Hello,

We supply sushi bars and supermarket kitchens. We need a countertop sushi roll machine that sheets cooked rice, cuts the sheet, lays it on nori and folds it round the filling into a square roll. One cook works at the front, adding nori and filling by hand. We expect to sell 800 a year.

It takes half a sheet of nori, 105 x 190 mm, and about 80 g of rice. The roll should be 20 to 28 mm square, with rice to within 5 mm of each end. The machine's own time per roll, without the cook's handling, must stay under 8 s. Kitchens also want flat sheets, set anywhere from 2 to 10 mm thick. One filling is 7.5 kg of rice.

The counter allows 430 mm of width, 680 mm of depth and 710 mm of height with the machine shut. The cook's work surface should be no more than 170 mm above the counter. Two people must be able to lift it, so 50 kg at most.

It runs on 230 V, is rated at 150 W and takes a normal IEC C13 mains lead. Rice is warm, sticky and slightly acid. Everything it touches is washed daily at up to 60 °C, and must come out without tools. Motors must stop before an opened cover lets a hand in. EN 1672-2 and EN 60204-1 apply.

The maker cuts, bends, machines and assembles in-house. It has regular suppliers for castings, plastic and rubber mouldings, extrusions, forgings, gears, springs, coatings, printed parts, circuit boards and harnesses.

Regards,
Product manager, kitchen equipment

## Design

## What the roll asks of the machine

A sheet 185 mm wide ends 2.5 mm short of each end of the nori. At 80 mm long and 5 mm thick it is 74 cm³, so 80 g means 1.08 g/cm³. I take that as rice pressed to 0.56 of its loose volume, so loose rice is about 0.6 kg/l and 7.5 kg needs 12.4 litres.

The load cases are:

- 75 N of rice on the hopper
- about 150 N pushing the sheeting rollers apart (estimate)
- 50 N at the knife (estimate)
- a squeeze on the roll that must stay bounded
- daily stripping and washing

## Stacking it over the table

| Choice | Taken | Alternative | Why it loses |
|---|---|---|---|
| Layout | Hopper, rollers and knife stacked; a plate travels 225 mm out to the cook | Hopper beside the table | 342 mm of hopper plus about 236 mm of plate is 578 mm; 430 is allowed |
| Rice supply | Metering rollers with their own motor | Both roller pairs on fixed gears | With 15 mm between the metering rollers, the speed ratio is about 8.4/gap: 4.2 at 2 mm, 0.84 at 10 mm |
| Thickness | Lower rear roller swings about the shaft of its driving gear | Roller slides level | Its gear centres would change by about 2.5 mm from 1 to 12 mm of gap; the teeth engage 3 mm |
| Folding | Rollers in the frame push the plate's leaves up | Motor on the plate | A motor and moving cable on a piece that is washed daily |
| Frame | 3 mm sheet with flanges | 8 mm plate | About 11 kg more, which takes 41.5 kg past 50 |

Two side frames stand 256 mm apart. Wet work is between them. The greased gears, the belt and most leads sit in the side bays, and the controller in a closed rear bay.

## Getting sticky rice to a sheet

Two feed shafts carry six four-armed stars each, on 10 mm squares, so the stars drop off for washing. Below them the metering rollers are 51 mm with 16 shallow flutes, and the sheeting rollers 48 mm.

The rollers are polyethylene, 183.4 mm long between acetal plates 185 mm apart. They grow 1.2 mm from 20 to 60 °C, which leaves 0.4.

Two eccentrics with 6.2 mm throw move the swing arms and set the gap from 1 to 12 mm. The 150 N at the roller becomes about 160 N at the eccentrics: 160 N x 6.2 mm = 1.0 N m, against 3.5 from a self-locking worm motor.

## Cutting and laying

A crank of 30 mm rocks 48° and moves the knife 2 x 30 x sin 24° = 24.4 mm. It stays far from its dead centres, so the motor's current limit also limits the knife: 1.7 N m / 27.4 mm = 62 N.

The sheet's edge falls 32 mm to the plate. The carriage waits for that, then runs with the sheet.

## Folding square without crushing

Four leaves hinge 24 mm apart. The front roller raises the second leaf, toothed sectors turn the first one over as a roof, and the rear roller raises the last.

The fold crank rocks 90°, again clear of dead centre. Shut, 3.1 N m / 16.1 mm gives 193 N in the rod. On the lever that is 193 N x 41 mm = 7.9 N m, or 124 N at the front roller, 64 mm above its shaft. Springs open the plate again.

## Torque and force, axis by axis

Needs are estimates still to be tested.

- **Feed:** 5 N m x 52/28 x 24/20 = 11 N m at the front shaft, counted as 10 after losses. Both shafts together need up to about 7 there.
- **Metering:** 1.8 x 44/36 = 2.2 N m, counted as 2.1, with 4 at peak. The need is 2 to 3, so it can be 0.9 short in continuous running.
- **Sheeting rollers:** 5.5 N m against 2 to 3.
- **Knife:** 50 N takes up to 1.5 N m. The motor is rated at 0.9, so each short cut uses its peak.
- **Carriage:** 70 N at 160 mm/s against 40 N, from a stepper through a 3:1 belt to two pinions and racks.

Cross shafts are 12 mm and run in 6001 bearings outside the frames, behind lip seals; only the eccentric shaft's left end is carried by its motor.

## Materials and processes at 800 a year

| Pieces | Material | Process | What it asks of the shape |
|---|---|---|---|
| Base, side and top covers, fascia, door | ABS | Injection moulding | 3 mm walls, draft, cored bosses |
| Hopper, lid, lower hopper | PP | Injection moulding | Slides for side holes |
| Feed stars, 9,600 a year | Acetal | Injection moulding | Parting through the paddles |
| Frames, inner walls, rear cover, guard, tray, brackets | 304 | Laser and bend | Few bends; threads tapped or in clinch nuts |
| Plate leaves and cheeks | 304, PTFE-coated | Laser, bend, weld | Coating after welding; acetal pieces go on later |
| Arms, levers, fold rod | 304 | Laser, then ream | Flat profiles |
| Roller plates, shelves, racks, knife | Acetal | Routed, milled or sawn | Flat stock, open seats |
| Rice rollers | HDPE | Turned; metering pair's flutes milled | Pressed on knurled shafts |
| Shafts | 303 | Turned from bar | Bar diameter kept where it fits |
| Gears between the frames | Hardened 420 | Hobbed | They run dry and are washed |
| Side-bay gears | C45, blackened | Hobbed | Greased, pinned or set-screwed |

The main bought parts are the motors, bearings, seals, bushes, belt, sensors, screen, buttons, 24 V supply, filter and C14 inlet.

## Keeping hands out

A light beam across the table opening, the stop button, the door switch, the drawer switch and the lid switch lie in series with the coils of two relays, which cut all motor power. The lid switch opens at 2°, when the lid's front is 13 mm up. A lip on the door's sill ends about 5 mm from the lower front roller. The beam is 20 mm above the plate's level; if a hand can dip under it, a second beam is needed.

The plate folds in front of the beam, in the cook's reach, with up to 124 N, and the start buttons only signal the controller. That hazard stays open until a two-hand control can cut the fold motor's power.

The drawn crumb drawer would open a way to the fold arms while they move. So a reed switch like the door's sits in the left frame, and its magnet is glued to a tab on the tray; the epoxy to seal it for washing isn't in the model yet. With the drawer pulled (6 + 8) / 2 = 7 mm, the 6 mm magnet has left the switch's 8 mm face. The guard then stands 8.5 + 7 = 15.5 mm off the base covers, too narrow for a hand. Where the switch really lets go is to be tested.

## Leads

The carriage has no wires. Leads run in the side and rear bays and pass the frames through grommets. Those through the rear cover hang in loops, so the cover can be stood aside while connected. A looped bond keeps the frame earthed meanwhile.

## Building and stripping it

1. Stand the left frame on the base plate with its motors and bearings.
2. Add inner walls, tie rods and cross shafts from the right, each made fast at once.
3. Close with the right frame, whose bare holes pass the shafts with 7 mm to spare.
4. Slide in the carriage; fit control panel, top cover and most side-bay drives.
5. Fit base covers, cutter, roller unit, metering drive, the rollers' side-bay gears, lower hopper, door and side covers.
6. Fit the controller, then the rear cover with the supply.
7. Add hopper, forming plate and tray.

For washing, the hoppers lift off and the roller unit slides out through the door. Knife, board and shield follow by hand. Thumb screws hold whatever needs holding.

## Check against the brief

| Target | Verdict |
|---|---|
| 430 x 680 x 710 mm | Met: 388 with the side holder, 613, and 642 over the lid's nuts |
| 50 kg | Met by estimate: 41.5 kg is listed, but a piece-by-piece estimate is near 46; to be weighed, and the sheet metal lightened if it passes 50 |
| Work surface 170 mm | Met: 146 |
| 7.5 kg of rice | Met: roughly 11 litres in the hopper and 4 below it, against 12.4 |
| Roll 20 to 28 mm square | 24 by the hinges; squareness to be tested |
| Rice within 5 mm of the ends | Met: 2.5, or 3 with the nori against one guide |
| About 80 g | To be tested |
| Sheets of 2 to 10 mm | Gap met, 1 to 12; how far the rice springs back is to be tested |
| Under 8 s | To be tested: about 6.4 s (carriage in 1.4, sheet 0.9, cut 0.4, carriage out 1.1, fold 2.6), with little allowed for starts and stops |
| 230 V, C13 lead | Met: C14 inlet, 100 to 240 V supply |
| 150 W | Missed briefly with feed, both roller drives and carriage at their limits: 6.2 A x 24 V = 149 W, plus 3 W for the screen and the supply's losses. Their current limits must come down, or the buyer must allow the peak |
| Washing at 60 °C, no tools | Stripping: met, with thumb screws only; the rollers' last 0.4 mm at 60 °C is to be tested |
| Motors stop before a hand enters | Lid: power is cut at 13 mm, but the motors' run-down is to be timed, and brakes added if a hand is faster; door switch, drawer switch and beam to be tested; the drawer's should open after about 7 mm, with the guard 15.5 mm off the base covers |
| Warm, sticky, acid rice | To be tested: PP, HDPE and 304 stand weak acid; the 303 shafts and 420 gears may pit in salted vinegar, and would then need a more resistant grade |
| EN 1672-2, EN 60204-1 | To be assessed; the fold still needs its two-hand control, and the single chain of safety contacts its own assessment |
| 800 a year | Processes chosen for it; not costed |

These weak spots stay open:

- The nori's tail stands 14 mm above the roof, and the cook closes the seam by turning the roll onto it. Whether that will do is for the buyer to say.
- The rear leaf is estimated to stop at 85 to 87° under load. To come square it needs more than the rear roller's 0.5 mm of lead, or thicker arm shafts.
- The forming plate folds the 5 mm sheet only; thicker sheets are served flat.
- The metering motor must be enlarged for 3 N m, unless its heating over the real duty works out low enough; whether a larger one fits the side bay and the 150 W supply must be checked.

The model still has the present metering motor.

design.py (build123d, millimetres) builds the pieces and their assembly, and ends with product, the parts list, where each made piece names the folder of its shop programs. Part 1 of 5:

FILE: design.py
"""Countertop sushi roll machine: it sheets rice, cuts the sheet, lays it on nori and folds a square roll.

x runs to the right, y to the rear from the noses of the base, z up from the counter. Pairs (y, z) are places seen from
the right, and their angles run from +y toward +z. Covers and frame plates share the machine's origin.
"""
from functools import cache
from math import acos, atan2, cos, degrees, dist, radians, sin, tan

from build123d import *


# ---- Covers
WALL, DRAFT, SEAM = 3, 1, 0.4
PARTING_X = 131
BASE_X, BASE_REAR, BASE_BOTTOM, BASE_TOP = 180, 543, 18, 148
NOSE_Y, NOSE_TOP = 52, 100
BODY_X, BODY_FRONT, BODY_REAR, BODY_TOP = 175, 246, 540, 468
PLINTH, PLINTH_TOP, PLINTH_BLEND = 7, 163, 175
SEAM_Y, SEAM_LOW, SEAM_HIGH = 297, 317, 449
FASCIA_NOSE, FASCIA_LEAN, CHIN_LEAN = (209, 360), 25, 40
SCOOP_X, SCOOP_Y, SCOOP_Z = 162, 277, (338, 433)
SCREEN_AT, SCREEN_LEAN, SCREEN_SIZE, SCREEN_CUT = (240, 391), 17, (114, 74), (104, 64)
SCREEN_DEEP, SCREEN_HOLES = 20, [(-40, 0), (40, 0)]
BUTTON_X, BUTTON_Z, ROCKER_X, ROCKER_Z = 111, 399, -104, 341
ROCKER_CUT, ROCKER_SINK, ROCKER_POCKET = (22, 19.2), 4, (-14, 14, -15, 12.5)
CHIN_SLOT = (247, 321)  # back and top of the blind slot over the door, between the side covers
START_X, START_Y = 157, 26
DOOR_X, DOOR_FRONT, DOOR_REAR, DOOR_Z = 157, 230, 242, (164, 313)
DOOR_FOOT_X, DOOR_FOOT_TOP, DOOR_SILL = 109, 209, 183
SILL_LIP_X, SILL_LIP_REACH = 90, 20  # the sill runs on between the roller plates to the lower front roller, and keeps fingers from the rollers' gears
DOOR_WING_X, DOOR_WING_Z, DOOR_BEVEL, DOOR_OPEN = -170, (203, 303), 3, 90
DOOR_AXIS, DOOR_SCREW_X, DOOR_SCREW_Z = (150, 237), 136, (225, 276)
LATCH_X, LATCH_Z, LATCH_LIFT, LATCH_STEP, LATCH_SINK = -143, 252, 6, 15, 3
LATCH_FLOOR = 2
LATCH_PLATE_Y = DOOR_FRONT + LATCH_SINK + LATCH_FLOOR + 0.4
LATCH_SPRING_X, LATCH_SPRING_Z, LATCH_SPRING = -127.5, (218, 268), (5, 0.6)  # outside and wire; it holds the latch down with 5 N
BOSS_D, PILOT_D, INSERT = 9, 3.8, (6, 8)
BASE_BOSSES = [(30, 40), (235, 90), (470, 68)]
SIDE_BOSSES, SIDE_PEG = [(300, 156), (527, 235), (527, 405)], (330, 410)
TOP_BOSS_X, TOP_BOSS_Y = 150, (335, 465)
FASCIA_BOSSES = [(x, z) for x in (-75, 75) for z in (331, 440)]
CABLE_WELL = (485, 525)
HOLDER_T, HOLDER_Y, HOLDER_Z, HOLDER_SCREWS = 1.5, (306, 504), (252, 346), [(349, 237), (461, 237)]
GUARD_X, GUARD_Y, GUARD_Z, GUARD_SHOULDER = 143, -10, (16, 118), 83
SPOT_WELDS = [(x, 38) for x in (-70, 0, 70)]

# ---- Hoppers and lid
HOPPER_X, HOPPER_Y, HOPPER_TOP, LIP = 167, (191, 531), 623, 4
SIDE_KNEE, FRONT_KNEE, KNEE_R, HOPPER_R = 559, 590, 20, 12
COLLAR_X, COLLAR_Y, COLLAR_Z = 116, (300, 500), (455, 479)
GEAR_WAY, LEDGE_Y = (127.5, 475), 310  # the top cover's opening is wider at the left to pass the feed gears; a ledge of the collar fills it from LEDGE_Y on
GEAR_RELIEF_D, GEAR_RELIEF_X = 72, 114  # the collar's lower edge stands back from the rear feed gear, which floats with its shaft
CATCH_X, CATCH_W, CATCH_Z, CATCH_TILT = 60, 20, (460, 463), 12  # the hopper's two lugs hook into the collar; it comes off tilted forward
LID_TOP, LID_AXIS, LID_TAIL, LID_OPEN = 634, (546, 629), 558, 100
LUG_X, LUG_FRONT, LID_NUT_X, LID_NUT_Y = 165, 505, 22, 548
PIN_SEAT_X, LID_PIN_D, LID_PIN_L = LUG_X - 10.3, 4.05, 15
RICE_X = 92.5  # half the sheet's width: it ends 2.5 short of each end of the nori
TROUGH_X, TROUGH_WAIST, TROUGH_TAPER = 102.5, 350, 14  # below the stars' hubs the walls close in to the sheet's width
TROUGH_Y, TROUGH_BOTTOM, CHUTE, CHUTE_SLOPE = (313.5, 490), 306, (348, 284), 40
LOCK_Z = 311.5

# ---- Frame
FRAME_X, FRAME_T, INNER_T = 128, 3, 2
OUT_X = FRAME_X + FRAME_T
FLOOR_Z, FRAME_REAR, FRAME_TOP = 23, 541, 445
CLINCH_M3, CLINCH_M4, CLINCH_M5 = 4.2, 5.4, 6.4  # holes for self-clinching nuts
FOOT_X, FOOT_Y = 160, (148, 505)
FRAME_BOLT_X, FRAME_BOLT_Y = 144, (70, 215, 300, 450)
TIE_RODS = [(20, 82), (303.5, 449), (496.5, 449)]
CHANNEL_Y, CHANNEL_Z, CHANNEL_SCREWS = 322, 101, [(334, 82), (440, 89), (515, 89)]
BAY_Z, RISER, RISER_LEAN, ROOF_DROP = 191, (430.5, 268), 8, 9
BULKHEAD_SCREWS = [(445, 181), (515, 181), (506, 420)]
SPLASH_Y, SPLASH_SCREWS = 284, [(303, 345), (303, 425)]
BOARD_WALL_Y, BOARD_WALL_SCREWS = 492.5, [(506, 222), (506, 254)]
RUNNER, RUNNER_Y, RUNNER_SCREWS = 8, (45, 310), [(y, 36) for y in (60, 180, 290)]
REAR_SCREW_X, REAR_SCREW_Z = 116, (60, 215, 410)
MAINS_X, MAINS_REAR, MAINS_Z, MAINS_SCREWS = 100, 600, (120, 410), [(x, z) for x in (-70, 70) for z in (110, 420)]
HOOD_FALL, HOOD_REAR, HOOD_DRIP, GLAND_AT = 5, 603, 432, (-25, 43)  # the rear cover is bent back into a hood, which sheds water behind the mains box
BAY_HOLE, LOW_HOLE, MAINS_HOLE, HOLE_D, CUTTER_WAY = (511, 285), (500, 55), (510, 378), 30, (20, 526)
GROMMETS = {1: [BAY_HOLE, LOW_HOLE], -1: [BAY_HOLE, LOW_HOLE, MAINS_HOLE]}
REAR_HOLES, SUPPLY_AT, FILTER_AT, INLET_AT, EARTH_AT = [(-70, 378), (70, 378)], (30, 240), (-60, 235), (-60, 573), (-60, 175)
FRAME_EARTH, EARTH_STACK = (520, 335), 5.1  # the left frame's stud, behind the feed motor; the height of a terminal with its washer and nut
CLIP_SCREWS, CLIP_REACH, CLIP_RISE = [(y, 411) for y in (345, 410, 475)], 13, 6.2  # P-clips hold the fascia's leads to the frames, high above the gears
STANDOFF_L = 8
BOARD_AT, BOARD_SIZE, BOARD_HOLES = (0, BOARD_WALL_Y + STANDOFF_L, 251), (180, 110), [(x, y) for x in (-85, 0, 85) for y in (-50, 0, 50) if x or y]

# ---- Shafts and gears
MODULE, SHAFT_D, FLAT, BACKLASH = 1.5, 12, 5, 0.2
SQUARE, SQUARE_PLAY, SQUARE_R = 10, 0.1, 0.5  # what comes off for washing is driven by a square
JOURNAL_D = 11.95  # bright bar, 12 h9, at its least
HOUSING_D, HOUSING_PCD, HOUSING_X = 50, 41, OUT_X + 13
BEARING_SEAT = 27.98  # 28 N7
GEAR_X, GEAR_FACE, GEAR_HUB, GEAR_HUB_D = 146, 10, 9, 24  # greased steel gears in the side bays
MOTOR_TEETH, WHEEL_TEETH = 28, 52  # from the feed's and the rollers' motor to their cross shafts
WET_X, WET_FACE = 115.8, 8  # gears between the frames run dry and are washed: hardened stainless, the idlers on plastic bushes
IDLER_JOURNAL = 7.95


def toward(at, length, angle):
    return at[0] + length * cos(radians(angle)), at[1] + length * sin(radians(angle))


def heading(a, b):
    return degrees(atan2(b[1] - a[1], b[0] - a[0]))


def apart(teeth_a, teeth_b):
    return MODULE * (teeth_a + teeth_b) / 2


def meeting(a, ra, b, rb, side):
    """The place ra from a and rb from b; side 1 lies left of the line from a to b."""
    d = dist(a, b)
    return toward(a, ra, heading(a, b) + side * degrees(acos((ra * ra + d * d - rb * rb) / (2 * ra * d))))


# ---- Feed
FRONT_COMB = (365, 365)
REAR_COMB = toward(FRONT_COMB, 90, CHUTE_SLOPE)
COMB_R, STAR_L, STARS, STAR_LEAD = 44, 33.9, 6, 22.5
STARS_X = TROUGH_X - 0.5  # a row of stars lies between the right bush and the left end of the shaft's square
PADDLE_ROOT, PADDLE_TIP, PADDLE_T, STAR_WALL = 24, 7, 5, 3.8  # one paddle alone stalls the motor: 20 N m on the rear shaft, 19 MPa on a star's square
FEED_D, FEED_BUSH_D = 13.95, 16  # bright bar, 14 h9, at its least
FEED_FLOAT = 0.7  # the carrier alone spaces the shafts: the rear one's bush slides so far either way in the hopper's wall
FEED_IDLER = meeting(FRONT_COMB, apart(24, 36), REAR_COMB, apart(44, 36), -1)
FEED_SHAFT = toward(FEED_IDLER, apart(36, 20), -78)
SEAT_PIN, SEAT_WAY, CARRIER_X, CARRIER_T = (386, 323), 122, 109.1, 5  # the pin lies in the line of the tooth force, the hook square to it
FEED_MOTOR = toward(FEED_SHAFT, apart(MOTOR_TEETH, WHEEL_TEETH), 5)

# ---- Rollers
# The upper pair stands 15 apart and meters the rice, on a motor of its own. The controller turns it in step with the lower pair, the
# more the wider that pair's gap, so that a sheet of any thickness from 1 to 12 is pressed to about 0.56 of the loose rice.
ROLLER_D, UPPER_D, SWING, SWING_RANGE = 48, 51, 13.5, 7
ROLLER_L = 2 * RICE_X - 1.6  # the polyethylene grows 1.2 from 20 to 60 degrees
UPPER_TEETH, LOWER_TEETH, METER_TEETH = 44, 23, 36  # the lower pair is driven through two idlers, which run loose on the upper pair's shafts
TIER = apart(UPPER_TEETH, LOWER_TEETH)
FLUTES, FLUTE_R, FLUTE_DEEP = 16, 6, 1.5
UPPER_FRONT = (280, 258)
UPPER_REAR = toward(UPPER_FRONT, apart(UPPER_TEETH, UPPER_TEETH), 0)
LOWER_FRONT = toward(UPPER_FRONT, TIER, -90)
LOWER_REAR = toward(UPPER_REAR, TIER, -90 - SWING)
ROLLER_SHAFT = toward(UPPER_REAR, apart(UPPER_TEETH, 30), 10)
ROLLER_MOTOR = toward(ROLLER_SHAFT, apart(MOTOR_TEETH, WHEEL_TEETH), 0)
METER_MOTOR, METER_LIE = toward(UPPER_REAR, apart(UPPER_TEETH, METER_TEETH), 85), 50  # the upper rear gear rolls in under its pinion as the unit slides home
METER_X, METER_FACE, METER_HUB, METER_HUB_D = 117.5, 6, 7, 18
METER_PORT, METER_PCD = 58, 72  # the pinion goes in through the right frame, on the motor and its plate
CHEEK_T, SWING_X, SWING_T = 18, 111.6, 4
ECCENTRIC_SHAFT, THROW, ECCENTRIC_D = (398, 215), 6.2, 30
WORM_HOLES, WORM_SHAFT_D = [(u, v) for u in (-13, 35) for v in (-15, 15)], 8
RICE_GUIDES, RICE_GUIDE = [((300, 291), 90), ((366, 292), CHUTE_SLOPE)], (25, 8)
GUIDE_SCREW_STEP, RICE_BEAM, SAFETY_BEAM = 7, (318, 292), (259, 166.5)
WINDOW_D = 8  # the rice beam looks through a clear plug in each side plate, flush with both faces
KEEPER_Y, KEEPER_T, KEEPER_Z = 390.5, 15, 292  # the side plates slide under the keepers
KEEPER_SCREWS = [(KEEPER_Y, KEEPER_Z + z) for z in (5, 13.5)]

# ---- Cutter
SHELF_X, SHELF_Y, SHELF_Z, SHELF_END = 96, (252, 400), (162, 182), 13
SHELF_SCREWS, SHELF_INSERT, TOE = [(275, 172), (377, 172)], (RICE_X + CHEEK_T / 2, SHELF_Y[0] + 7), 6
YOKE_Z, YOKE_T, YOKE_X = 169.3, 3, (SHELF_X, 104)  # it lies on an open ledge of each shelf
YOKE_TILT = 6  # for washing its front is lifted so far; the slot then drops off the crank pin, and it draws out through the door
KNIFE_Y, KNIFE_T, KNIFE_LAND = (268, 293.9), 6, 2
KNIFE_SCREWS = [(-92, 276), (90, 276)]  # unequal, so that the knife fits one way only; their heads run under the side plates and keep it down
BOARD_Y, BOARD_T, BOARD_SEAT = (316, 336), 3, 3.2  # the knife passes 0.5 under the board, and 2 past its edge
CUTTER_AT, CUTTER_CRANK, PIN_SLEEVE_D = (-62, 465), 30, 8
CUTTER_SWING = 48  # the crank rocks far from its dead centres, so the motor's current limit keeps the knife's force to 62 N
SHIELD_Y, SHIELD_EARS, SHIELD_Z, SHIELD_SLOT = (266, 356), 296, (163.5, 167.5), (302.5, 317.5)  # it shuts the cutter off from the table, but for the sheet's slot

# ---- Carriage
STROKE, RACK_X, RACK_Y, RACK_TOP, RACK_NOSE = 225, (111, 127.5), (58, 300), 125, (104, 133)
PINION_SHAFT = (294, 91)
RACK_PITCH_Z = PINION_SHAFT[1] + apart(20, 0)
RAIL, RAIL_Z, RAIL_Y, RAIL_SCREW_Y = (6, 8), 116.5, (60, 524), (80, 210, 340, 510)
BUFFERS = [(RACK_Y[0] - 5, 107), (RACK_Y[1] + STROKE + 5, 115)]
BELT_LINE, BELT_SETTING = -17, 4
STEPPER_AT = toward(PINION_SHAFT, 99.2, BELT_LINE)  # a belt of 280
CROSSBAR_T, CROSSBAR_SCREWS = 3, [(117, 140), (117, 225)]
PLATE_KEEPER, PLATE_SCREW = (99, 131), (101, 213)

# ---- Forming plate
# The leaves shut to a square of 24 round a sheet of 5 x 80 and its filling. The nori's front edge lies over the strip, which
# presses it into the roof; its tail stands 14 up the rear leaf, and laps that edge by 8 as the cook turns the roll onto its seam.
PLATE_Z, PITCH, LEAF_X, LEAF_T, LEAF_DEEP, LEAF_GAP = 146, 24, 114, 1, 7, 0.5
HINGE_B = (125, PLATE_Z)
HINGE_A, HINGE_D = toward(HINGE_B, PITCH, 180), toward(HINGE_B, PITCH, 0)
PLATE_FRONT, PLATE_REAR = HINGE_A[0] - PITCH + 1, 202
NORI, NORI_W = 105, 190  # half a sheet of nori
NORI_SETBACK = 4  # from the plate's front edge; the stops then pass over leaf A as the plate shuts
STOP_AT = (60, PLATE_FRONT + NORI_SETBACK + NORI)
EAR_T, EAR_R, OUTER_X, SLEEVE = 2, 4.5, 116.3, (5, 3)
STRIP_L, STRIP_SECTION = 192, [(0, 0), (10, 0), (10, 0.6), (6.5, 4), (0, 4)]
STRIP_Y, STRIP_SCREW_X = PLATE_FRONT + 5, (-82, 0, 82)
NORI_GUIDE_T = 18
NORI_GUIDE_X = NORI_W / 2 + 0.5 + NORI_GUIDE_T / 2
SECTOR_MODULE, SECTOR_TEETH, SECTOR_COUNT = 2, 12, 5  # toothed sectors fold leaf A as far as leaf B
POST_D, POST_SEAT, POST_NECK, SPRING_SPAN, RETURN_SPRING = 3, 3.1, 8, 45.5, (6, 0.8)
SPRING_X = LEAF_X + POST_NECK
SPRING_LUGS = {"B": (132.5, 137), "D": (162, 144.5)}  # two springs open each leaf, until its posts lie on the base cheeks
SPRING_POSTS = {name: toward(SPRING_LUGS[name], SPRING_SPAN, slope) for name, slope in (("B", -2), ("D", -7.5))}
SHOE = (90, 52, 1.5)

# ---- Fold drive
FOLD_ROLLER_D, FOLD_SWING, ARM_T = 14, 39, 8
FRONT_PIVOT = (167, 96)
REAR_PIVOT = toward(FRONT_PIVOT, apart(40, 40), 215)
FRONT_ROLLER_L, REAR_ROLLER_L = 70, 36
LEVER, ROD_X, CRANK_Y = 45, 160, 372
CRANK_SWING, CRANK_FLAG = 90, 31  # the crank rocks well short of its dead centres, so the motor's current limit bounds the squeeze
FOLD_CRANK = LEVER * sin(radians(FOLD_SWING / 2)) / sin(radians(CRANK_SWING / 2))
LEVER_PIN = toward(FRONT_PIVOT, LEVER, -90 + FOLD_SWING / 2)
FOLD_MOTOR = (CRANK_Y, LEVER_PIN[1])
CRANK_PIN = toward(FOLD_MOTOR, FOLD_CRANK, 90 - CRANK_SWING / 2)


def turned(point, about, angle):
    return toward(about, dist(about, point), heading(about, point) + angle)


ROLLER_REACH = LEAF_DEEP + SHOE[2] + FOLD_ROLLER_D / 2 + 0.05
FRONT_ROLLER = turned((HINGE_B[0] - ROLLER_REACH, PLATE_Z + 14), FRONT_PIVOT, FOLD_SWING)
REAR_LEAD = 0.5  # the rear roller runs so far past square, which the shafts' twist gives back under load
REAR_ROLLER = turned((HINGE_D[0] + ROLLER_REACH - REAR_LEAD, PLATE_Z + 14), REAR_PIVOT, -FOLD_SWING)

# ---- Sensors
CROSSBAR_Y, RACK_MAGNET = (123, 233), (95, 127)  # the magnet covers the home or the end switch for the last few millimetres
HOME_SWITCH, END_SWITCH = toward(RACK_MAGNET, -4, 0), toward(RACK_MAGNET, STROKE + 4, 0)
THICKNESS_SWITCH = (321, 210)  # the right swing arm covers it at the narrowest gap and leaves it bare at the widest
DRAWER_SWITCH = (14, 40)  # in the left frame; a magnet on the crumb tray closes it
FRAME_SENSORS = [(1, HOME_SWITCH, "Hall switch"), (1, END_SWITCH, "Hall switch"), (1, THICKNESS_SWITCH, "Proximity switch"),
                 (1, RICE_BEAM, "Rice receiver"), (-1, RICE_BEAM, "Beam lamp"), (1, SAFETY_BEAM, "Safety receiver"), (-1, SAFETY_BEAM, "Beam lamp"), (-1, DRAWER_SWITCH, "Guard switch")]
BRACKET_H, BRACKET_FOOT = 16, (14, 24)
FOLD_BRACKET, DOOR_BRACKET, CUTTER_BRACKET = (CRANK_Y + CRANK_FLAG + 14, FOLD_MOTOR[1]), (263, 220), (CUTTER_AT[0], CUTTER_AT[1] + 36)
POST_Y, POST_T, LID_PLATE_T = 596.5, 4, 2
VANE_X, VANE_TIP, VANE_W, VANE_COVER = -53, 590, 6, 1.4  # the vane leaves the lid switch after 2 degrees, when the lid's front is 13 open
LID_SWITCH_Z, LID_SWITCH_SCREW = LID_AXIS[1] - VANE_COVER, 9
DOOR_MAGNET = (-OUT_X - BRACKET_H, DOOR_BRACKET[1])
SENSOR_L, THICKNESS_TIP = 22, 117.5
HINGE_SCREWS, HINGE_Z, HINGE_EAR = [(264, 242), (264, 282)], (210, 290), 17
HINGE_ENDS, HINGE_EYE = (HINGE_Z[0] + 0.1, HINGE_Z[1] - 0.7), 4.1  # the block turns on a shoulder screw in each end

LOW = (Align.CENTER, Align.CENTER, Align.MIN)
HIGH = (Align.CENTER, Align.CENTER, Align.MAX)


# ======== Sketch and feature helpers
def outline(points):
    """A flat face through corners (u, v) or (u, v, radius)."""
    corners = []
    for k, p in enumerate(points):
        here, before, after = (Vector(*q[:2]) for q in (p, points[k - 1], points[(k + 1) % len(points)]))
        if len(p) < 3 or not p[2]:
            corners.append([here])
            continue
        a, b = (before - here).normalized(), (after - here).normalized()
        half = radians(a.get_angle(b)) / 2
        corners.append([here + a * (p[2] / tan(half)), here + (a + b).normalized() * (p[2] / sin(half) - p[2]), here + b * (p[2] / tan(half))])
    edges = []
    for corner, following in zip(corners, corners[1:] + corners[:1]):
        if len(corner) == 3:
            edges.append(Edge.make_three_point_arc(*corner))
        if (corner[-1] - following[0]).length > 1e-5:
            edges.append(Edge.make_line(corner[-1], following[0]))
    face = Face(Wire(edges))
    return face if face.normal_at().Z > 0 else -face


def moved_in(points, by):
    """The same corners moved inward by a wall's thickness, with their radii to suit."""
    hand = 1 if sum(p[0] * q[1] - q[0] * p[1] for p, q in zip(points, points[1:] + points[:1])) > 0 else -1
    out = []
    for k, p in enumerate(points):
        way = heading(points[k - 1], p)
        turn = (heading(p, points[(k + 1) % len(points)]) - way + 180) % 360 - 180
        radius = max(p[2] - by * (1 if turn * hand > 0 else -1), 0.5) if len(p) > 2 and p[2] else 0
        out.append((*toward(p, by / cos(radians(turn / 2)), way + turn / 2 + 90 * hand), radius))
    return out


def panel(u0, u1, v0, v1, radius=0):
    return [(u0, v0, radius), (u1, v0, radius), (u1, v1, radius), (u0, v1, radius)]


def across(x):
    """The plane at x, drawn in (y, z)."""
    return Plane.YZ.offset(x)


def facing(y):
    """The plane at y, drawn in (x, z); it looks to the front."""
    return Plane.XZ.offset(-y)


def level(z):
    return Plane.XY.offset(z)


def lofted(*sections):
    """A solid with straight flanks through (plane, corners) sections."""
    return Solid.make_loft([(plane * outline(points)).outer_wire() for plane, points in sections], ruled=True)


def drafted(plane, points, height, draft=DRAFT, edge=0):
    """A prism that narrows away from its plane, with a radius on its far edge."""
    far = plane.offset(height)
    solid = lofted((plane, points), (far, moved_in(points, abs(height) * tan(radians(draft)))))
    if edge:
        solid = solid.fillet(edge, [e for e in solid.edges() if all(abs(far.to_local_coords(e @ t).Z) < 1e-4 for t in (0, 0.5, 1))])
    return solid


def slab(plane, points, height):
    return Solid.extrude(plane * outline(points), plane.z_dir * height)


def rod(start, way, d, length, end_d=None):
    plane = Plane(origin=start, z_dir=way)
    return Solid.make_cone(d / 2, end_d / 2, length, plane) if end_d else Solid.make_cylinder(d / 2, length, plane)


def bent(points, t, radius=None):
    """Corners of a folded sheet's section, from the line through its middle."""
    radius, sides = radius or t, {1: [], -1: []}
    for k, p in enumerate(points):
        way = heading(points[max(k - 1, 0)], points[max(k, 1)])
        turn = (heading(p, points[k + 1]) - way + 180) % 360 - 180 if 0 < k < len(points) - 1 else 0
        for side, row in sides.items():
            row.append((*toward(p, t / 2 / cos(radians(turn / 2)), way + turn / 2 + 90 * side), (radius if turn * side > 0 else radius + t) if turn else 0))
    return sides[1] + sides[-1][::-1]


def flange(root, out, up, width, leg, t, corner=0):
    """A square flange. root: where the middle planes of sheet and flange cross, midway along the bend; leg: from there."""
    plane = Plane(origin=root, x_dir=out, z_dir=Vector(out).cross(Vector(up)))
    solid = slab(plane.offset(-width / 2), bent([(-1.5 * t - 0.5, 0), (0, 0), (0, leg)], t), width)
    tips = [e for e in solid.edges() if abs(plane.to_local_coords(e.center()).Y - leg) < 1e-4 and abs(e.length - t) < 1e-4]
    return solid.fillet(corner, tips) if corner else solid


def pierce(plane, d, places, depth):
    """Round cutters from a plane, to be subtracted."""
    return [rod(plane.from_local_coords((u, v, 0)), plane.z_dir * (1 if depth > 0 else -1), d, abs(depth)) for u, v in places]


def countersink(at, way, hole=4.5, head=9.2):
    return rod(at, way, head, (head - hole) / 2, hole)


def turned_profile(points):
    """A solid of revolution about z through (diameter, z) corners."""
    return Solid.revolve(Plane.XZ * outline([(d / 2, z, *r) for d, z, *r in points]), 360, Axis.Z)


def teeth_of(count, module=MODULE, backlash=BACKLASH):
    """An involute gear's outline at 20 degrees, a tooth on +x."""
    pitch = module * count / 2
    base, root, tip = pitch * cos(radians(20)), pitch - 1.25 * module, pitch + module

    def half(r):
        pressure = acos(min(base / r, 1))
        return 90 / count + degrees(tan(radians(20)) - radians(20) - tan(pressure) + pressure - backlash / 2 / pitch)

    start = max(base, root)
    radii, edges = [start + (tip - start) * f for f in (0, 0.45, 1)], []
    for k in range(count):
        def on(r, side, step=k):
            return Vector(*toward((0, 0), r, 360 * step / count + side * half(r)))

        if root < start:
            edges += [Edge.make_line(on(root, side), on(start, side)) for side in (-1, 1)]
        edges += [Edge.make_three_point_arc(*(on(r, side) for r in radii)) for side in (-1, 1)]
        edges += [Edge.make_three_point_arc(on(tip, -1), on(tip, 0), on(tip, 1)), Edge.make_line(on(root, 1), on(root, -1, k + 1))]
    face = Face(Wire(edges))
    return face if face.normal_at().Z > 0 else -face


def handed(part, side):
    return part if side > 0 else part.mirror(Plane.YZ)


# ======== Covers: moulded ABS, held from inside by screws in bosses
def boss(start, way, length):
    return rod(start, way, BOSS_D, length, BOSS_D + 2 * length * tan(radians(0.6)))


def pilot(start, way, depth):
    """The cored hole of a boss."""
    return rod(start, way, PILOT_D, depth, PILOT_D - 2 * depth * tan(radians(0.55)))


def tall_boss(at, length):
    """Stands on a side frame, cored down to the wall, with the seat of a brass insert in its mouth."""
    (seat, deep), lean = INSERT, 2 * tan(radians(0.6))
    bore = [(seat, 0), (seat, deep), (seat - 0.6, deep), (seat - 0.6 - (length - 2 - deep) * lean, length - 2), (0, length - 2)]
    return across(PARTING_X).location * Pos(*at) * turned_profile([*bore, (0, length), (10 + length * lean, length), (10, 0)])


def base_shape(wall):
    side = [(0, -20), (BASE_REAR, -20), (BASE_REAR, BASE_TOP, 10), (NOSE_Y, BASE_TOP, 10), (NOSE_Y, NOSE_TOP, 4), (0, NOSE_TOP, 11)]
    return drafted(across(PARTING_X - bool(wall)), moved_in(side, wall), BASE_X - wall - PARTING_X + bool(wall), edge=8 - wall)


@cache
def base_skin():
    return base_shape(0) & drafted(across(PARTING_X - 1), panel(-10, 600, BASE_BOTTOM - 0.6, 200), 55, 0.7)


def make_base_cover(side):
    with BuildPart() as cover:
        add(base_skin())
        add(base_shape(WALL), mode=Mode.SUBTRACT)
        add(drafted(across(PARTING_X - 1), panel(*CABLE_WELL, BASE_TOP - 8, BASE_TOP + 8), 32, 3), mode=Mode.SUBTRACT)  # way for the harness
        add([tall_boss(at, BASE_X - PARTING_X - 2) for at in BASE_BOSSES])
        add(pierce(level(NOSE_TOP + 1), 22.3, [(START_X, START_Y)], -6), mode=Mode.SUBTRACT)  # start button
    return handed(cover.part, side)


def side_shape(wall):
    def plan(inset):
        x, start = BODY_X - inset - wall, PARTING_X - bool(wall)
        lean, front, rear = (x - start) * tan(radians(DRAFT)), BODY_FRONT + wall, BODY_REAR - 1.5 * inset - wall
        return [(start, front), (x, front + lean, 11 - wall), (x, rear - lean, 6 - wall), (start, rear)]

    rise = 0.3 * wall
    shape = lofted(*((level(z), plan(inset)) for z, inset in ((140 - wall, PLINTH), (PLINTH_TOP + rise, PLINTH), (PLINTH_BLEND + rise, 0), (460 + wall, 0))))
    hollow = moved_in(panel(222, 266, 178, 303, 9), -wall)  # the shallow relief down the front corner
    return shape - drafted(across(BODY_X + 1 - wall), hollow, -3.5, 45) - slab(across(BODY_X + 1 - wall), hollow, 5)


@cache
def side_skin():
    edge = [(230, BASE_TOP - 0.1), (560, BASE_TOP - 0.1), (560, SEAM_HIGH), (SEAM_Y, SEAM_HIGH), (SEAM_Y, SEAM_LOW), (230, SEAM_LOW)]
    return side_shape(0) & drafted(across(PARTING_X - 10), edge, 60, 0.6)


def make_side_cover(side):
    with BuildPart() as cover:
        add(side_skin())
        add(side_shape(WALL), mode=Mode.SUBTRACT)
        add([tall_boss(at, BODY_X - PARTING_X - 2 - PLINTH * (at[1] < PLINTH_TOP)) for at in SIDE_BOSSES])
        add(rod((FRAME_X, *SIDE_PEG), (1, 0, 0), 3.8, BODY_X - FRAME_X - 2, 4.7))  # peg in the frame
        if side > 0:
            add(drafted(across(PARTING_X - 1), panel(235, 255, HINGE_Z[0] - HINGE_EAR - 1, HINGE_Z[1] + HINGE_EAR + 1), 5, 3), mode=Mode.SUBTRACT)  # passes the door's hinge
            add([boss((BODY_X - 12, *at), (1, 0, 0), 10) for at in HOLDER_SCREWS])
            add(pierce(across(BODY_X - 13), 3.4, HOLDER_SCREWS, 14), mode=Mode.SUBTRACT)
        else:
            add(drafted(across(PARTING_X - 1), panel(235, 255, LATCH_Z - 5, LATCH_Z + 12), 24, 1), mode=Mode.SUBTRACT)  # the latch hooks over this sill
    return handed(cover.part, side)


def fascia_y(z):
    return FASCIA_NOSE[0] + (z - FASCIA_NOSE[1]) * tan(radians(FASCIA_LEAN))


def chin_y(z):
    return FASCIA_NOSE[0] + (FASCIA_NOSE[1] - z) * tan(radians(CHIN_LEAN))


def leaning(x, y, z, lean):
    """A face that looks to the front and leans back."""
    return Plane(origin=(x, y, z), x_dir=(1, 0, 0), z_dir=(0, -cos(radians(lean)), sin(radians(lean))))


STOP_FACE, RESET_FACE = (leaning(x, fascia_y(BUTTON_Z), BUTTON_Z, FASCIA_LEAN) for x in (BUTTON_X, -BUTTON_X))
ROCKER_FACE, SCREEN_FACE = leaning(ROCKER_X, chin_y(ROCKER_Z) + ROCKER_SINK, ROCKER_Z, -CHIN_LEAN), leaning(0, *SCREEN_AT, SCREEN_LEAN)


@cache
def top_skin(wall=0):
    def plan(z):
        inset, front = wall + (z - SEAM_HIGH) * tan(radians(1.5)), fascia_y(z) + wall / cos(radians(FASCIA_LEAN))
        x, rear = BODY_X - inset, BODY_REAR - inset
        return level(z), [(-x, front, 10 - wall), (x, front, 10 - wall), (x, rear, 7 - wall), (-x, rear, 7 - wall)]

    shape = lofted(plan(SEAM_HIGH + SEAM - bool(wall)), plan(BODY_TOP - wall))
    return shape.fillet(4.5 - wall, shape.edges().group_by(Axis.Z)[-1])


def make_top_cover():
    places = [(x, y) for x in (-TOP_BOSS_X, TOP_BOSS_X) for y in TOP_BOSS_Y]
    x, front, rear, (wide, deep) = COLLAR_X + 0.5, COLLAR_Y[0] - 4, COLLAR_Y[1] + 2, GEAR_WAY
    opening = [(-wide, front, 4), (x, front, 4), (x, rear, 8), (-x, rear, 8), (-x, deep, 2), (-wide, deep, 2)]
    with BuildPart() as cover:
        add(top_skin())
        add(top_skin(WALL), mode=Mode.SUBTRACT)
        add(drafted(level(BODY_TOP - 5), opening, 8), mode=Mode.SUBTRACT)  # passes the lower hopper and its gears, and seats it sideways
        add([boss((x, y, FRAME_TOP), (0, 0, 1), BODY_TOP - FRAME_TOP - 2) for x, y in places])
        add([pilot((x, y, FRAME_TOP), (0, 0, 1), BODY_TOP - FRAME_TOP - WALL) for x, y in places], mode=Mode.SUBTRACT)
    return cover.part


def fascia_shape(wall):
    rear = SEAM_Y - SEAM + 2 * wall
    side = moved_in([(rear, 300), (rear, 465), (fascia_y(465), 465), (*FASCIA_NOSE, 24), (chin_y(300), 300)], wall)
    plan = [(-BODY_X, 300), (-BODY_X + 1.5, 190), (BODY_X - 1.5, 190), (BODY_X, 300)]
    shape = slab(across(-200), side, 400) & slab(level(290), [(x - wall * (1 if x > 0 else -1), y) for x, y in plan], 200)
    corners = [e for e in shape.edges() if abs(e.center().X) > 160 and e.center().Y < rear - 5 and abs((e @ 0).Z - (e @ 1).Z) > 5]
    shape = shape.fillet(10 - wall, corners)
    for hand in (1, -1):  # finger scoops
        scoop = moved_in([(SCOOP_X, SCOOP_Z[0] + 6, 12), (215, SCOOP_Z[0] - 20), (215, SCOOP_Z[1] + 20), (SCOOP_X, SCOOP_Z[1] - 4, 8)], -wall)
        shape -= handed(drafted(facing(SCOOP_Y + wall), scoop, 90, -2), hand)
    shape -= drafted(facing(CHIN_SLOT[0] + wall), moved_in(panel(-PARTING_X, PARTING_X, 290, CHIN_SLOT[1], 1), -wall), 30, -1)
    behind = wall / cos(radians(CHIN_LEAN))
    seat = moved_in(panel(*ROCKER_POCKET, 1.5), -behind)  # the rocker is sunk, so that it is not knocked on
    shape -= lofted(*((leaning(ROCKER_X, ROCKER_FACE.origin.Y + y, ROCKER_Z, -CHIN_LEAN), moved_in(seat, by)) for y, by in ((behind, 0), (behind - 15, -1))))
    pocket = moved_in(panel(-SCREEN_SIZE[0] / 2 - 5, SCREEN_SIZE[0] / 2 + 5, -SCREEN_SIZE[1] / 2 - 4, SCREEN_SIZE[1] / 2 + 4, 4), -0.7 * wall)
    mouth = [(u * 1.42, v + (8 if v > 0 else -17), r + 2) for u, v, r in pocket]
    return shape - lofted((SCREEN_FACE.offset(-wall), pocket), (SCREEN_FACE.offset(40 - wall), mouth))


@cache
def fascia_skin():
    return fascia_shape(0) & drafted(facing(300), panel(-190, 190, SEAM_LOW, SEAM_HIGH + SEAM), 110, 0.6)


FASCIA_HOLES, FASCIA_WINDOWS = [(STOP_FACE, 22.5), (RESET_FACE, 16.25)], [(SCREEN_FACE, SCREEN_CUT), (ROCKER_FACE, ROCKER_CUT)]


def make_fascia(drilled=True):
    with BuildPart() as cover:
        add(fascia_skin())
        add(fascia_shape(WALL), mode=Mode.SUBTRACT)
        floor = fascia_skin() - drafted(facing(300), panel(-190, 190, SEAM_LOW + WALL, 500), 110, 0.6)
        add(floor.split(facing(SPLASH_Y - 0.2), Keep.TOP))  # reaches the splash wall, and shuts the switches off from the rollers
        for x, z in FASCIA_BOSSES:
            length = SPLASH_Y - max(fascia_y(z), chin_y(z))
            add(boss((x, SPLASH_Y, z), (0, -1, 0), length + 6) & fascia_shape(WALL / 2))
            add(pilot((x, SPLASH_Y, z), (0, -1, 0), length - 5.5), mode=Mode.SUBTRACT)
        add([slab(face.offset(-4), panel(-w / 2, w / 2, -h / 2, h / 2), 5) for face, (w, h) in FASCIA_WINDOWS], mode=Mode.SUBTRACT)
        if drilled:
            add([rod(face.offset(-4).origin, face.z_dir, d, 5) for face, d in FASCIA_HOLES], mode=Mode.SUBTRACT)
    return cover.part


def door_shape(wall):
    low, high = DOOR_Z
    rim = [(-DOOR_X, low, 4), (-DOOR_FOOT_X, low, 4), (-DOOR_FOOT_X, DOOR_SILL, 1), (DOOR_FOOT_X, DOOR_SILL, 1), (DOOR_FOOT_X, low, 4), (DOOR_X, low, 4), (DOOR_X, high, 4), (-DOOR_X, high, 4)]
    face = [(DOOR_REAR + 9, low - 9), (DOOR_REAR + 9, high + 9), (DOOR_FRONT, high + 9), (DOOR_FRONT, 202, 5), (DOOR_FRONT + 5, 193, 5), (DOOR_FRONT + 5, low - 9)]
    foot = [(DOOR_REAR + 9, low - 9), (DOOR_REAR + 9, DOOR_FOOT_TOP + 12), (DOOR_FRONT - 7, DOOR_FOOT_TOP - 4, 6), (DOOR_FRONT - 7, 187, 8), (DOOR_FRONT + 7, low - 9)]
    feet = slab(across(-170), moved_in(foot, wall), 340) - drafted(facing(DOOR_REAR + 12), panel(-DOOR_FOOT_X + 3 - wall, DOOR_FOOT_X - 3 + wall, 140, 230), 40, -5)
    wing = rim[:-1] + [(-DOOR_X - 2, high, 4), (DOOR_WING_X, DOOR_WING_Z[1], 5), (DOOR_WING_X, DOOR_WING_Z[0], 5), (-DOOR_X, DOOR_SILL - 4)]  # on the latch's side
    leaf = slab(across(-180), moved_in(face, wall), 360) & drafted(facing(DOOR_REAR + wall), moved_in(wing, wall), 30)
    if not wall:  # the bevel round the top and the sides
        edge = [(DOOR_X, 130), *wing[6:], (-DOOR_X, 130)]
        leaf &= drafted(facing(DOOR_REAR), moved_in(edge, DOOR_BEVEL + DOOR_FRONT - DOOR_REAR), DOOR_REAR - DOOR_FRONT, 45)
    floor = LATCH_FLOOR * bool(wall)
    recess = drafted(facing(DOOR_FRONT + LATCH_SINK + floor), moved_in(panel(LATCH_X - 10, LATCH_X + 10, LATCH_Z - 32, LATCH_Z + 33, 2), -floor), 6, -20)
    return leaf - recess + (feet & drafted(facing(DOOR_REAR + wall), moved_in(rim, wall), 30))


@cache
def door_skin():
    return door_shape(0)


ANCHOR_H = LATCH_PLATE_Y + 5.4 - DOOR_FRONT - WALL


def make_door():
    with BuildPart() as door:
        add(door_skin())
        add(door_shape(WALL), mode=Mode.SUBTRACT)
        add(drafted(facing(DOOR_REAR), panel(-SILL_LIP_X, SILL_LIP_X, DOOR_SILL, DOOR_SILL + WALL), -SILL_LIP_REACH, edge=0.8))
        sill = [e for e in door.edges() if e.length > SILL_LIP_X and abs(e.center().Z - DOOR_SILL - WALL) < 1]
        fillet(min(sill, key=lambda e: e.center().Y), WALL / 2)  # the lip's root
        deep = DOOR_REAR - DOOR_FRONT - WALL  # seat of the guard switch's magnet
        add(facing(DOOR_REAR).location * Pos(*DOOR_MAGNET) * turned_profile([(6.2, 0), (6.1, 3), (5.2, 3), (5, deep + 0.5), (8.8, deep + 0.5), (8.5, 0)]) & door_skin())
        anchor = [(3.2, 0), (3.1, ANCHOR_H), (0, ANCHOR_H), (0, ANCHOR_H + 0.5), (6.8, ANCHOR_H + 0.5), (6.6, 0)]  # takes the latch spring's post
        add(facing(DOOR_FRONT + WALL + ANCHOR_H).location * Pos(LATCH_SPRING_X, LATCH_SPRING_Z[0]) * turned_profile(anchor))
        add(pierce(facing(DOOR_FRONT + WALL + 1), 4.5, [(DOOR_SCREW_X, z) for z in DOOR_SCREW_Z], 5), mode=Mode.SUBTRACT)
        add(slab(facing(LATCH_PLATE_Y), panel(LATCH_X - 3.2, LATCH_X + 3.2, LATCH_Z - LATCH_STEP - 3, LATCH_Z + LATCH_STEP + 3 + LATCH_LIFT, 3.1), 5), mode=Mode.SUBTRACT)  # the latch slides here
    return door.part


# ======== Hoppers and lid: moulded polypropylene
def hopper_shape(wall):
    low, neck, top, gap = COLLAR_Z[0] + WALL - 2 * wall, COLLAR_Z[1] + 1.5, HOPPER_TOP - 1 + 2 * wall, WALL + 0.6

    def flank(collar, rim, knee, out):
        return [(collar - out * (gap + 0.4), low), (collar - out * gap, neck, 4), (rim - out * (top - knee) * tan(radians(DRAFT)), knee, KNEE_R), (rim, top)]

    section = flank(COLLAR_X, HOPPER_X, SIDE_KNEE, 1) + flank(-COLLAR_X, -HOPPER_X, SIDE_KNEE, -1)[::-1]
    side = flank(COLLAR_Y[1], HOPPER_Y[1], SIDE_KNEE, 1) + flank(COLLAR_Y[0], HOPPER_Y[0], FRONT_KNEE, -1)[::-1]
    shape = slab(facing(600), moved_in(section, wall), 500) & slab(across(-200), moved_in(side, wall), 400)
    return shape.fillet(HOPPER_R - wall, [e for e in shape.edges() if abs((e @ 0).Z - (e @ 1).Z) > 1e-3])


def lid_plan():
    return moved_in(panel(-HOPPER_X, HOPPER_X, *HOPPER_Y, HOPPER_R), -LIP)


def catches(front, low, high, play=0):
    """The hopper's lugs, or with play their windows in the collar."""
    return [slab(level(low - play), panel(x - CATCH_W / 2 - 2 * play, x + CATCH_W / 2 + 2 * play, front, COLLAR_Y[0] + WALL + 2), high - low + 2 * play) for x in (-CATCH_X, CATCH_X)]


@cache
def hopper_skin():
    lug = [(LUG_FRONT, HOPPER_TOP - 0.01), (LID_AXIS[0] + 7, HOPPER_TOP - 0.01), (LID_AXIS[0] + 5, LID_TOP + 3, 4), (LUG_FRONT + 2, LID_TOP + 3, 3)]
    with BuildPart() as skin:
        add(hopper_shape(0))
        add(drafted(level(HOPPER_TOP), lid_plan(), -LIP))
        add(catches(COLLAR_Y[0] + 0.8, *CATCH_Z))
        for side in (1, -1):
            add(handed(drafted(level(HOPPER_TOP), panel(LUG_X - 0.1, LUG_X + 4.2, HOPPER_Y[1] - 8, LID_AXIS[0] + 7), -LIP), side))
    ears = slab(across(LUG_X - 1), lug, 7) & drafted(level(HOPPER_TOP - 0.01), panel(LUG_X, LUG_X + 4.1, 490, 570), 20)
    return skin.part, [handed(ears, side) for side in (1, -1)]


def make_hopper():
    body, ears = hopper_skin()
    with BuildPart() as hopper:
        add(body)
        add(hopper_shape(WALL), mode=Mode.SUBTRACT)
        add(ears)
        add(pierce(across(-BASE_X), 4.4, [LID_AXIS], 2 * BASE_X), mode=Mode.SUBTRACT)
    return hopper.part


@cache
def lid_skin(wall=0):
    x, front, tail = HOPPER_X + LIP, HOPPER_Y[0] - LIP, LUG_X - 1
    half = [(x, front, HOPPER_R + LIP), (x, LUG_FRONT - 2.5, 4), (tail, LUG_FRONT - 2.5, 1), (tail, LID_TAIL, 6)]
    plan = half + [(-u, v, r) for u, v, r in half[::-1]]
    return drafted(level(HOPPER_TOP - bool(wall)), moved_in(plan, wall), LID_TOP - HOPPER_TOP - wall + bool(wall), 2, edge=0 if wall else 2.5)


def make_lid():
    with BuildPart() as lid:
        add(lid_skin())
        add(lid_skin(WALL), mode=Mode.SUBTRACT)
        seat = drafted(level(LID_TOP - WALL + 0.5), panel(PIN_SEAT_X - 2, LUG_X - WALL, LID_AXIS[0] - 3.7, LID_AXIS[0] + 3.7), -6.2)
        add([handed(seat, side) for side in (1, -1)])
        add([rod((side * (PIN_SEAT_X - 0.5), *LID_AXIS), (side, 0, 0), 4, 12) for side in (1, -1)], mode=Mode.SUBTRACT)
        add(pierce(level(LID_TOP + 1), 3.4, [(x, LID_NUT_Y) for x in (-LID_NUT_X, LID_NUT_X)], -5), mode=Mode.SUBTRACT)
    return lid.part


def trough_x(z):
    return TROUGH_X + WALL + (max(z, TROUGH_WAIST) - TROUGH_BOTTOM) * tan(radians(0.6)) - max(TROUGH_WAIST - z, 0) * tan(radians(TROUGH_TAPER))


def trough_front(z):
    return TROUGH_Y[0] + (COLLAR_Z[0] - z) * tan(radians(0.6))


def gear_relief():
    beside = drafted(level(COLLAR_Z[0] - 1), panel(-FRAME_X, -GEAR_RELIEF_X, *COLLAR_Y), 10)
    return beside & rod((-FRAME_X, *REAR_COMB), (1, 0, 0), GEAR_RELIEF_D, FRAME_X)


@cache
def trough_skin(wall=0):
    def chute_y(z):
        return CHUTE[0] + (z - CHUTE[1]) / tan(radians(CHUTE_SLOPE)) + (WALL - wall) / sin(radians(CHUTE_SLOPE))

    def row(z, rear):
        return level(z), panel(wall - trough_x(z), trough_x(z) - wall, trough_front(z) + wall, rear, 7 - wall)

    rear = TROUGH_Y[1] - wall
    knee = CHUTE[1] + (rear - 0.6 - chute_y(CHUTE[1])) * tan(radians(CHUTE_SLOPE))
    trough = lofted(*(row(z, chute_y(z)) for z in (TROUGH_BOTTOM - bool(wall), TROUGH_WAIST)), row(knee, rear - 0.6), row(COLLAR_Z[0] + wall + 0.5, rear))
    collar = moved_in(panel(-COLLAR_X, COLLAR_X, *COLLAR_Y, 9), wall)
    skin = trough + drafted(level(COLLAR_Z[1] + bool(wall)), collar, COLLAR_Z[0] + wall - COLLAR_Z[1] - bool(wall))
    return skin if wall else skin - gear_relief()


def trough_openings(length=8):
    """Cutters for the feed shafts' bushes and the hopper's lugs."""
    x, r = TROUGH_X - 1.5, FEED_BUSH_D / 2 + 0.1
    slot = Plane(origin=(-x, *REAR_COMB), x_dir=(0, *toward((0, 0), 1, CHUTE_SLOPE)), z_dir=(-1, 0, 0))
    return [*pierce(across(x), 12, [FRONT_COMB, REAR_COMB], length), *pierce(across(-x), FEED_BUSH_D, [FRONT_COMB], -length),
            slab(slot, panel(-r - FEED_FLOAT, r + FEED_FLOAT, -r, r, r), length), *catches(COLLAR_Y[0] - length, *CATCH_Z, 0.5)]


def over_the_gears():
    """The ledge, and the room above it up to the collar's rim."""
    return drafted(level(COLLAR_Z[1]), panel(0.4 - GEAR_WAY[0], 2 - COLLAR_X, LEDGE_Y, GEAR_WAY[1] - 0.5, 2), BODY_TOP - WALL - COLLAR_Z[1])


def make_lower_hopper():  # only its collar is outside
    with BuildPart() as trough:
        add(trough_skin())
        add(over_the_gears().split(level(BODY_TOP), Keep.BOTTOM))
        add(drafted(level(BODY_TOP), panel(-COLLAR_X - 0.3, 2.5 - COLLAR_X, LEDGE_Y + 0.2, GEAR_WAY[1] - 0.7), COLLAR_Z[1] - BODY_TOP))  # above the ledge the wall draws the other way
        add(trough_skin(WALL), mode=Mode.SUBTRACT)
        add(trough_openings(), mode=Mode.SUBTRACT)
    return trough.part


# ======== Outside sheet metal: brushed stainless
def make_guard(welded=True):
    t, top = 1.5, GUARD_Z[1]
    narrow = FRAME_X + 2
    half = [(GUARD_X, GUARD_Z[0], 3), (GUARD_X, GUARD_SHOULDER, 3), (narrow, GUARD_SHOULDER, 2), (narrow, top - 20)]
    with BuildPart() as guard:
        add(slab(across(-narrow), bent([(GUARD_Y + t / 2, top - 20), (GUARD_Y + t / 2, top - t / 2), (NOSE_Y - 5, top - t / 2)], t, 6), 2 * narrow))
        add(slab(facing(GUARD_Y + t), half + [(-u, v, *r) for u, v, *r in half[::-1]], t))
        add(slab(level(top - 3), panel(-56, 56, 27, 70, 4), 5), mode=Mode.SUBTRACT)
        if welded:
            add(pierce(facing(GUARD_Y), 5, SPOT_WELDS, -0.2), mode=Mode.SUBTRACT)  # the electrodes' marks
    return guard.part


def make_holder():
    t, (front, rear), (low, high) = HOLDER_T, HOLDER_Y, HOLDER_Z
    lean, reach = 8, BODY_X + 32
    top = (reach - (high - low) * tan(radians(lean)), high)
    with BuildPart() as holder:
        add(slab(facing(rear), bent([(BODY_X + 2 * t + 0.2, low), (reach, low), top], t), rear - front))
        fillet([e for e in holder.edges() if e.center().Z > high - 1 and e.length < 2], 10)
        add(flange((BODY_X + t / 2, (front + rear) / 2, low), (-1, 0, 0), (0, 0, -1), 130, 22, t, 3))
        add(pierce(across(BODY_X - 1), 4.5, HOLDER_SCREWS, 3), mode=Mode.SUBTRACT)
    return holder.part


# ======== Frame: stainless sheet. Holes of 3, 4, 5 and 6 are tapped unless they take a pin.
HOUSED = {1: [ROLLER_SHAFT, FEED_SHAFT, PINION_SHAFT, FRONT_PIVOT, REAR_PIVOT, ECCENTRIC_SHAFT], -1: [ROLLER_SHAFT, FEED_SHAFT, PINION_SHAFT, FRONT_PIVOT, REAR_PIVOT]}
MOTORS = [(-1, FEED_MOTOR), (1, ROLLER_MOTOR), (1, FOLD_MOTOR)]

BRACKETS = {1: FOLD_BRACKET, -1: DOOR_BRACKET}


def ring_of(at, radius, count, start=45):
    return [toward(at, radius, start + 360 * k / count) for k in range(count)]


def shifted(at, steps):
    return [(at[0] + u, at[1] + v) for u, v in steps]


STEPPER_SCREWS = ring_of(STEPPER_AT, 33.33, 4)  # NEMA 23
METER_SCREWS = ring_of(METER_MOTOR, METER_PCD / 2, 3, 0)
METER_HOLES = [turned(at, METER_MOTOR, METER_LIE) for at in shifted(METER_MOTOR, WORM_HOLES)]


def frame_holes(side):
    """Diameter and places of a side frame's holes."""
    motors = [at for hand, at in MOTORS if hand == side]
    holes = [(26, HOUSED[side]), (3, [p for at in HOUSED[side] for p in ring_of(at, HOUSING_PCD / 2, 2, 0)]),
             (32.2, motors), (5.5, [p for at in motors for p in ring_of(at, 22, 4)] + TIE_RODS + SHELF_SCREWS), (4.2, [SIDE_PEG]),
             (6.2, BASE_BOSSES + SIDE_BOSSES),  # wide for M5, as the moulded covers' lengths scatter
             (4.5, BUFFERS + CHANNEL_SCREWS + BULKHEAD_SCREWS + SPLASH_SCREWS + BOARD_WALL_SCREWS + KEEPER_SCREWS + [(y, RAIL_Z) for y in RAIL_SCREW_Y]), (HOLE_D, GROMMETS[side]),
             (3.4, RUNNER_SCREWS), (8, [at for hand, at, _ in FRAME_SENSORS if hand == side]), (3, shifted(BRACKETS[side], [(u, 0) for u in BRACKET_FOOT])), (4, CLIP_SCREWS)]
    if side > 0:
        return holes + [(CLINCH_M4, HINGE_SCREWS), (METER_PORT, [METER_MOTOR]), (4, METER_SCREWS)]
    return holes + [(4, [FRAME_EARTH]), (5.5, [SEAT_PIN]), (14, [ECCENTRIC_SHAFT]), (4.5, shifted(ECCENTRIC_SHAFT, WORM_HOLES))]


def make_base_plate():
    with BuildPart() as plate:
        with BuildSketch(level(FLOOR_Z)):
            add(outline(panel(-174, 174, 6, BASE_REAR - 4.5, 10)))
            add(outline(panel(-100, 100, 40, 300, 15)), mode=Mode.SUBTRACT)  # under the crumb tray; it drains the channel
            with Locations([(side * FOOT_X, y) for side in (1, -1) for y in FOOT_Y]):
                Circle(4.5, mode=Mode.SUBTRACT)
            with Locations([(side * FRAME_BOLT_X, y) for side in (1, -1) for y in FRAME_BOLT_Y]):
                Circle(CLINCH_M5 / 2, mode=Mode.SUBTRACT)
        extrude(amount=-FRAME_T)
    return plate.part


def make_side_frame(side):
    t, middle = FRAME_T, FRAME_X + FRAME_T / 2
    low, rear, top, horn, front, neck = FLOOR_Z + 2 * t, FRAME_REAR - 2 * t, FRAME_TOP - 2 * t, FRAME_TOP + 13, BODY_FRONT + 4, SPLASH_Y + 2.5
    edge = [(2, low), (rear, low), (rear, 100), (FRAME_REAR - 0.2, 100), (FRAME_REAR - 0.2, 190), (rear, 190), (rear, horn, 3), (484, horn, 3), (484, top), (316, top), (316, horn, 3), (neck, horn, 3),
            (neck, SEAM_LOW - 2, 3), (front, SEAM_LOW - 2, 3), (front, BASE_TOP - 2, 3), (NOSE_Y + 2, BASE_TOP - 2, 8), (NOSE_Y + 2, NOSE_TOP + 14, 3), (NOSE_Y - 7, NOSE_TOP + 14, 3), (NOSE_Y - 7, NOSE_TOP - 2, 3), (2, NOSE_TOP - 2, 8)]
    with BuildPart() as frame:
        with BuildSketch(across(FRAME_X)):
            add(outline(edge))
            for d, places in frame_holes(side):
                with Locations(places):
                    Circle(d / 2, mode=Mode.SUBTRACT)
            for width, places in ((38.6, [STEPPER_AT]), (5.5, STEPPER_SCREWS)) * (side < 0):  # the stepper slides to tension its belt
                with Locations(places):
                    SlotCenterToCenter(BELT_SETTING, width, rotation=BELT_LINE, mode=Mode.SUBTRACT)
        extrude(amount=t)
        add([countersink((OUT_X, *at), (-1, 0, 0)) for at in BUFFERS], mode=Mode.SUBTRACT)
        add(flange((middle, 270, FLOOR_Z + t / 2), (0, 0, -1), (1, 0, 0), 510, 22.5, t, 3))
        add(flange((middle, 400, FRAME_TOP - t / 2), (0, 0, 1), (1, 0, 0), 156, 30, t, 3))
        for z, width in ((62, 50), (311, 220)):
            add(flange((middle, FRAME_REAR - t / 2, z), (0, 1, 0), (-1, 0, 0), width, 22, t, 3))
        add(pierce(level(FLOOR_Z), 5.5, [(FRAME_BOLT_X, y) for y in FRAME_BOLT_Y], t), mode=Mode.SUBTRACT)
        add(pierce(level(FRAME_TOP), 5.5, [(TOP_BOSS_X, y) for y in TOP_BOSS_Y], -t), mode=Mode.SUBTRACT)
        add(pierce(facing(FRAME_REAR), CLINCH_M4, [(REAR_SCREW_X, z) for z in REAR_SCREW_Z], t), mode=Mode.SUBTRACT)
    return handed(frame.part, side)


# Channel floor, bulkhead and splash wall part the wet side from the dry. Their joints get a fillet of food-grade silicone
WEB_X, EAR_X, EAR_RELIEF = FRAME_X - 0.3, FRAME_X - INNER_T / 2, 1.5  # the edge of a web, and the middle of its ears


def with_ears(web, *ears):
    """An inner wall, notched at both edges for its ears: (place, the way they point, width, leg)."""
    for side in (1, -1):
        for at, way, width, leg in ears:
            root, out, up = (side * EAR_X, *at), Vector(side, 0, 0), Vector(0, *toward((0, 0), 1, way))
            notch = Plane(origin=root, x_dir=out, z_dir=out.cross(up)).offset(-width / 2 - EAR_RELIEF)
            web = web - slab(notch, panel(-1.5 * INNER_T, INNER_T, -INNER_T, INNER_T), width + 2 * EAR_RELIEF) + flange(root, out, up, width, leg, INNER_T, 2)
    return web


def make_channel_floor():
    y, z = CHANNEL_Y + INNER_T / 2, CHANNEL_Z - INNER_T / 2
    with BuildPart() as floor:
        web = slab(across(-WEB_X), bent([(y, FLOOR_Z + 0.5), (y, z), (FRAME_REAR - 0.5, z)], INNER_T), 2 * WEB_X)
        add(with_ears(web, ((y, 75), 0, 30, 19), ((478, z), -90, 96, 19)))
        add(pierce(across(-FRAME_X), CLINCH_M4, CHANNEL_SCREWS, 2 * FRAME_X), mode=Mode.SUBTRACT)
    return floor.part


def make_bulkhead():
    z, rear, lean = BAY_Z + INNER_T / 2, FRAME_REAR - 1, tan(radians(RISER_LEAN))
    on_roof, slope = toward(CHUTE, ROOF_DROP, CHUTE_SLOPE - 90), tan(radians(CHUTE_SLOPE))

    def roof(y):
        return y, on_roof[1] + (y - on_roof[0]) * slope

    knee = (RISER[0] + lean * (roof(0)[1] - RISER[1])) / (1 - lean * slope)
    with BuildPart() as wall:
        web = slab(across(-WEB_X), bent([(rear, z), (RISER[0] + (z - RISER[1]) * lean, z), roof(knee), roof(rear)], INNER_T), 2 * WEB_X)
        add(with_ears(web, ((480, z), -90, 90, 18), (roof(514), CHUTE_SLOPE + 90, 26, 19)))
        add(pierce(across(-FRAME_X), CLINCH_M4, BULKHEAD_SCREWS, 2 * FRAME_X), mode=Mode.SUBTRACT)
        for d, places in ((22.2, [CUTTER_AT]), (3.4, ring_of(CUTTER_AT, 14, 4)), (CLINCH_M3, shifted(CUTTER_BRACKET, [(0, v) for v in BRACKET_FOOT])), (12, [CUTTER_WAY])):
            add(pierce(level(BAY_Z), d, places, INNER_T), mode=Mode.SUBTRACT)
    return wall.part


def make_splash_wall():
    with BuildPart() as wall:
        web = slab(facing(SPLASH_Y), panel(-WEB_X, WEB_X, TROUGH_BOTTOM - 1, BODY_TOP - WALL - 0.5, 2), -INNER_T)
        add(with_ears(web, ((SPLASH_Y + INNER_T / 2, 385), 0, 100, 26)))
        add(pierce(facing(SPLASH_Y), 5.5, FASCIA_BOSSES, -INNER_T) + pierce(facing(SPLASH_Y), CLINCH_M4, [(0, LOCK_Z)], -INNER_T), mode=Mode.SUBTRACT)
        add(pierce(across(-FRAME_X), CLINCH_M4, SPLASH_SCREWS, 2 * FRAME_X), mode=Mode.SUBTRACT)
    return wall.part


def make_board_wall():
    """Holds the controller with its sockets toward the rear cover. Leads pass above and below its arms."""
    t, (_, low), (_, high) = INNER_T, *BOARD_WALL_SCREWS
    x, half, arm = BOARD_SIZE[0] / 2 + 2, BOARD_SIZE[1] / 2 + 1, (high - low) / 2 + 8
    with BuildPart() as wall:
        with BuildSketch(facing(BOARD_WALL_Y)):
            add(outline(panel(-x, x, BOARD_AT[2] - half, BOARD_AT[2] + half, 3)))
            with Locations((0, (low + high) / 2)):
                Rectangle(2 * EAR_X - 3 * t, 2 * arm)
            with Locations(STANDOFFS):
                Circle(2.1, mode=Mode.SUBTRACT)
        extrude(amount=-t)
        for side in (1, -1):
            add(flange((side * EAR_X, BOARD_WALL_Y + t / 2, (low + high) / 2), (side, 0, 0), (0, 1, 0), 2 * arm, 20, t, 2))
        add(pierce(across(-FRAME_X), CLINCH_M4, BOARD_WALL_SCREWS, 2 * FRAME_X), mode=Mode.SUBTRACT)
    return wall.part


SUPPLY_HOLES, FILTER_HOLES = [(u, v) for u in (-38.5, 38.5) for v in (-58.5, 58.5)], [(0, -37), (0, 37)]
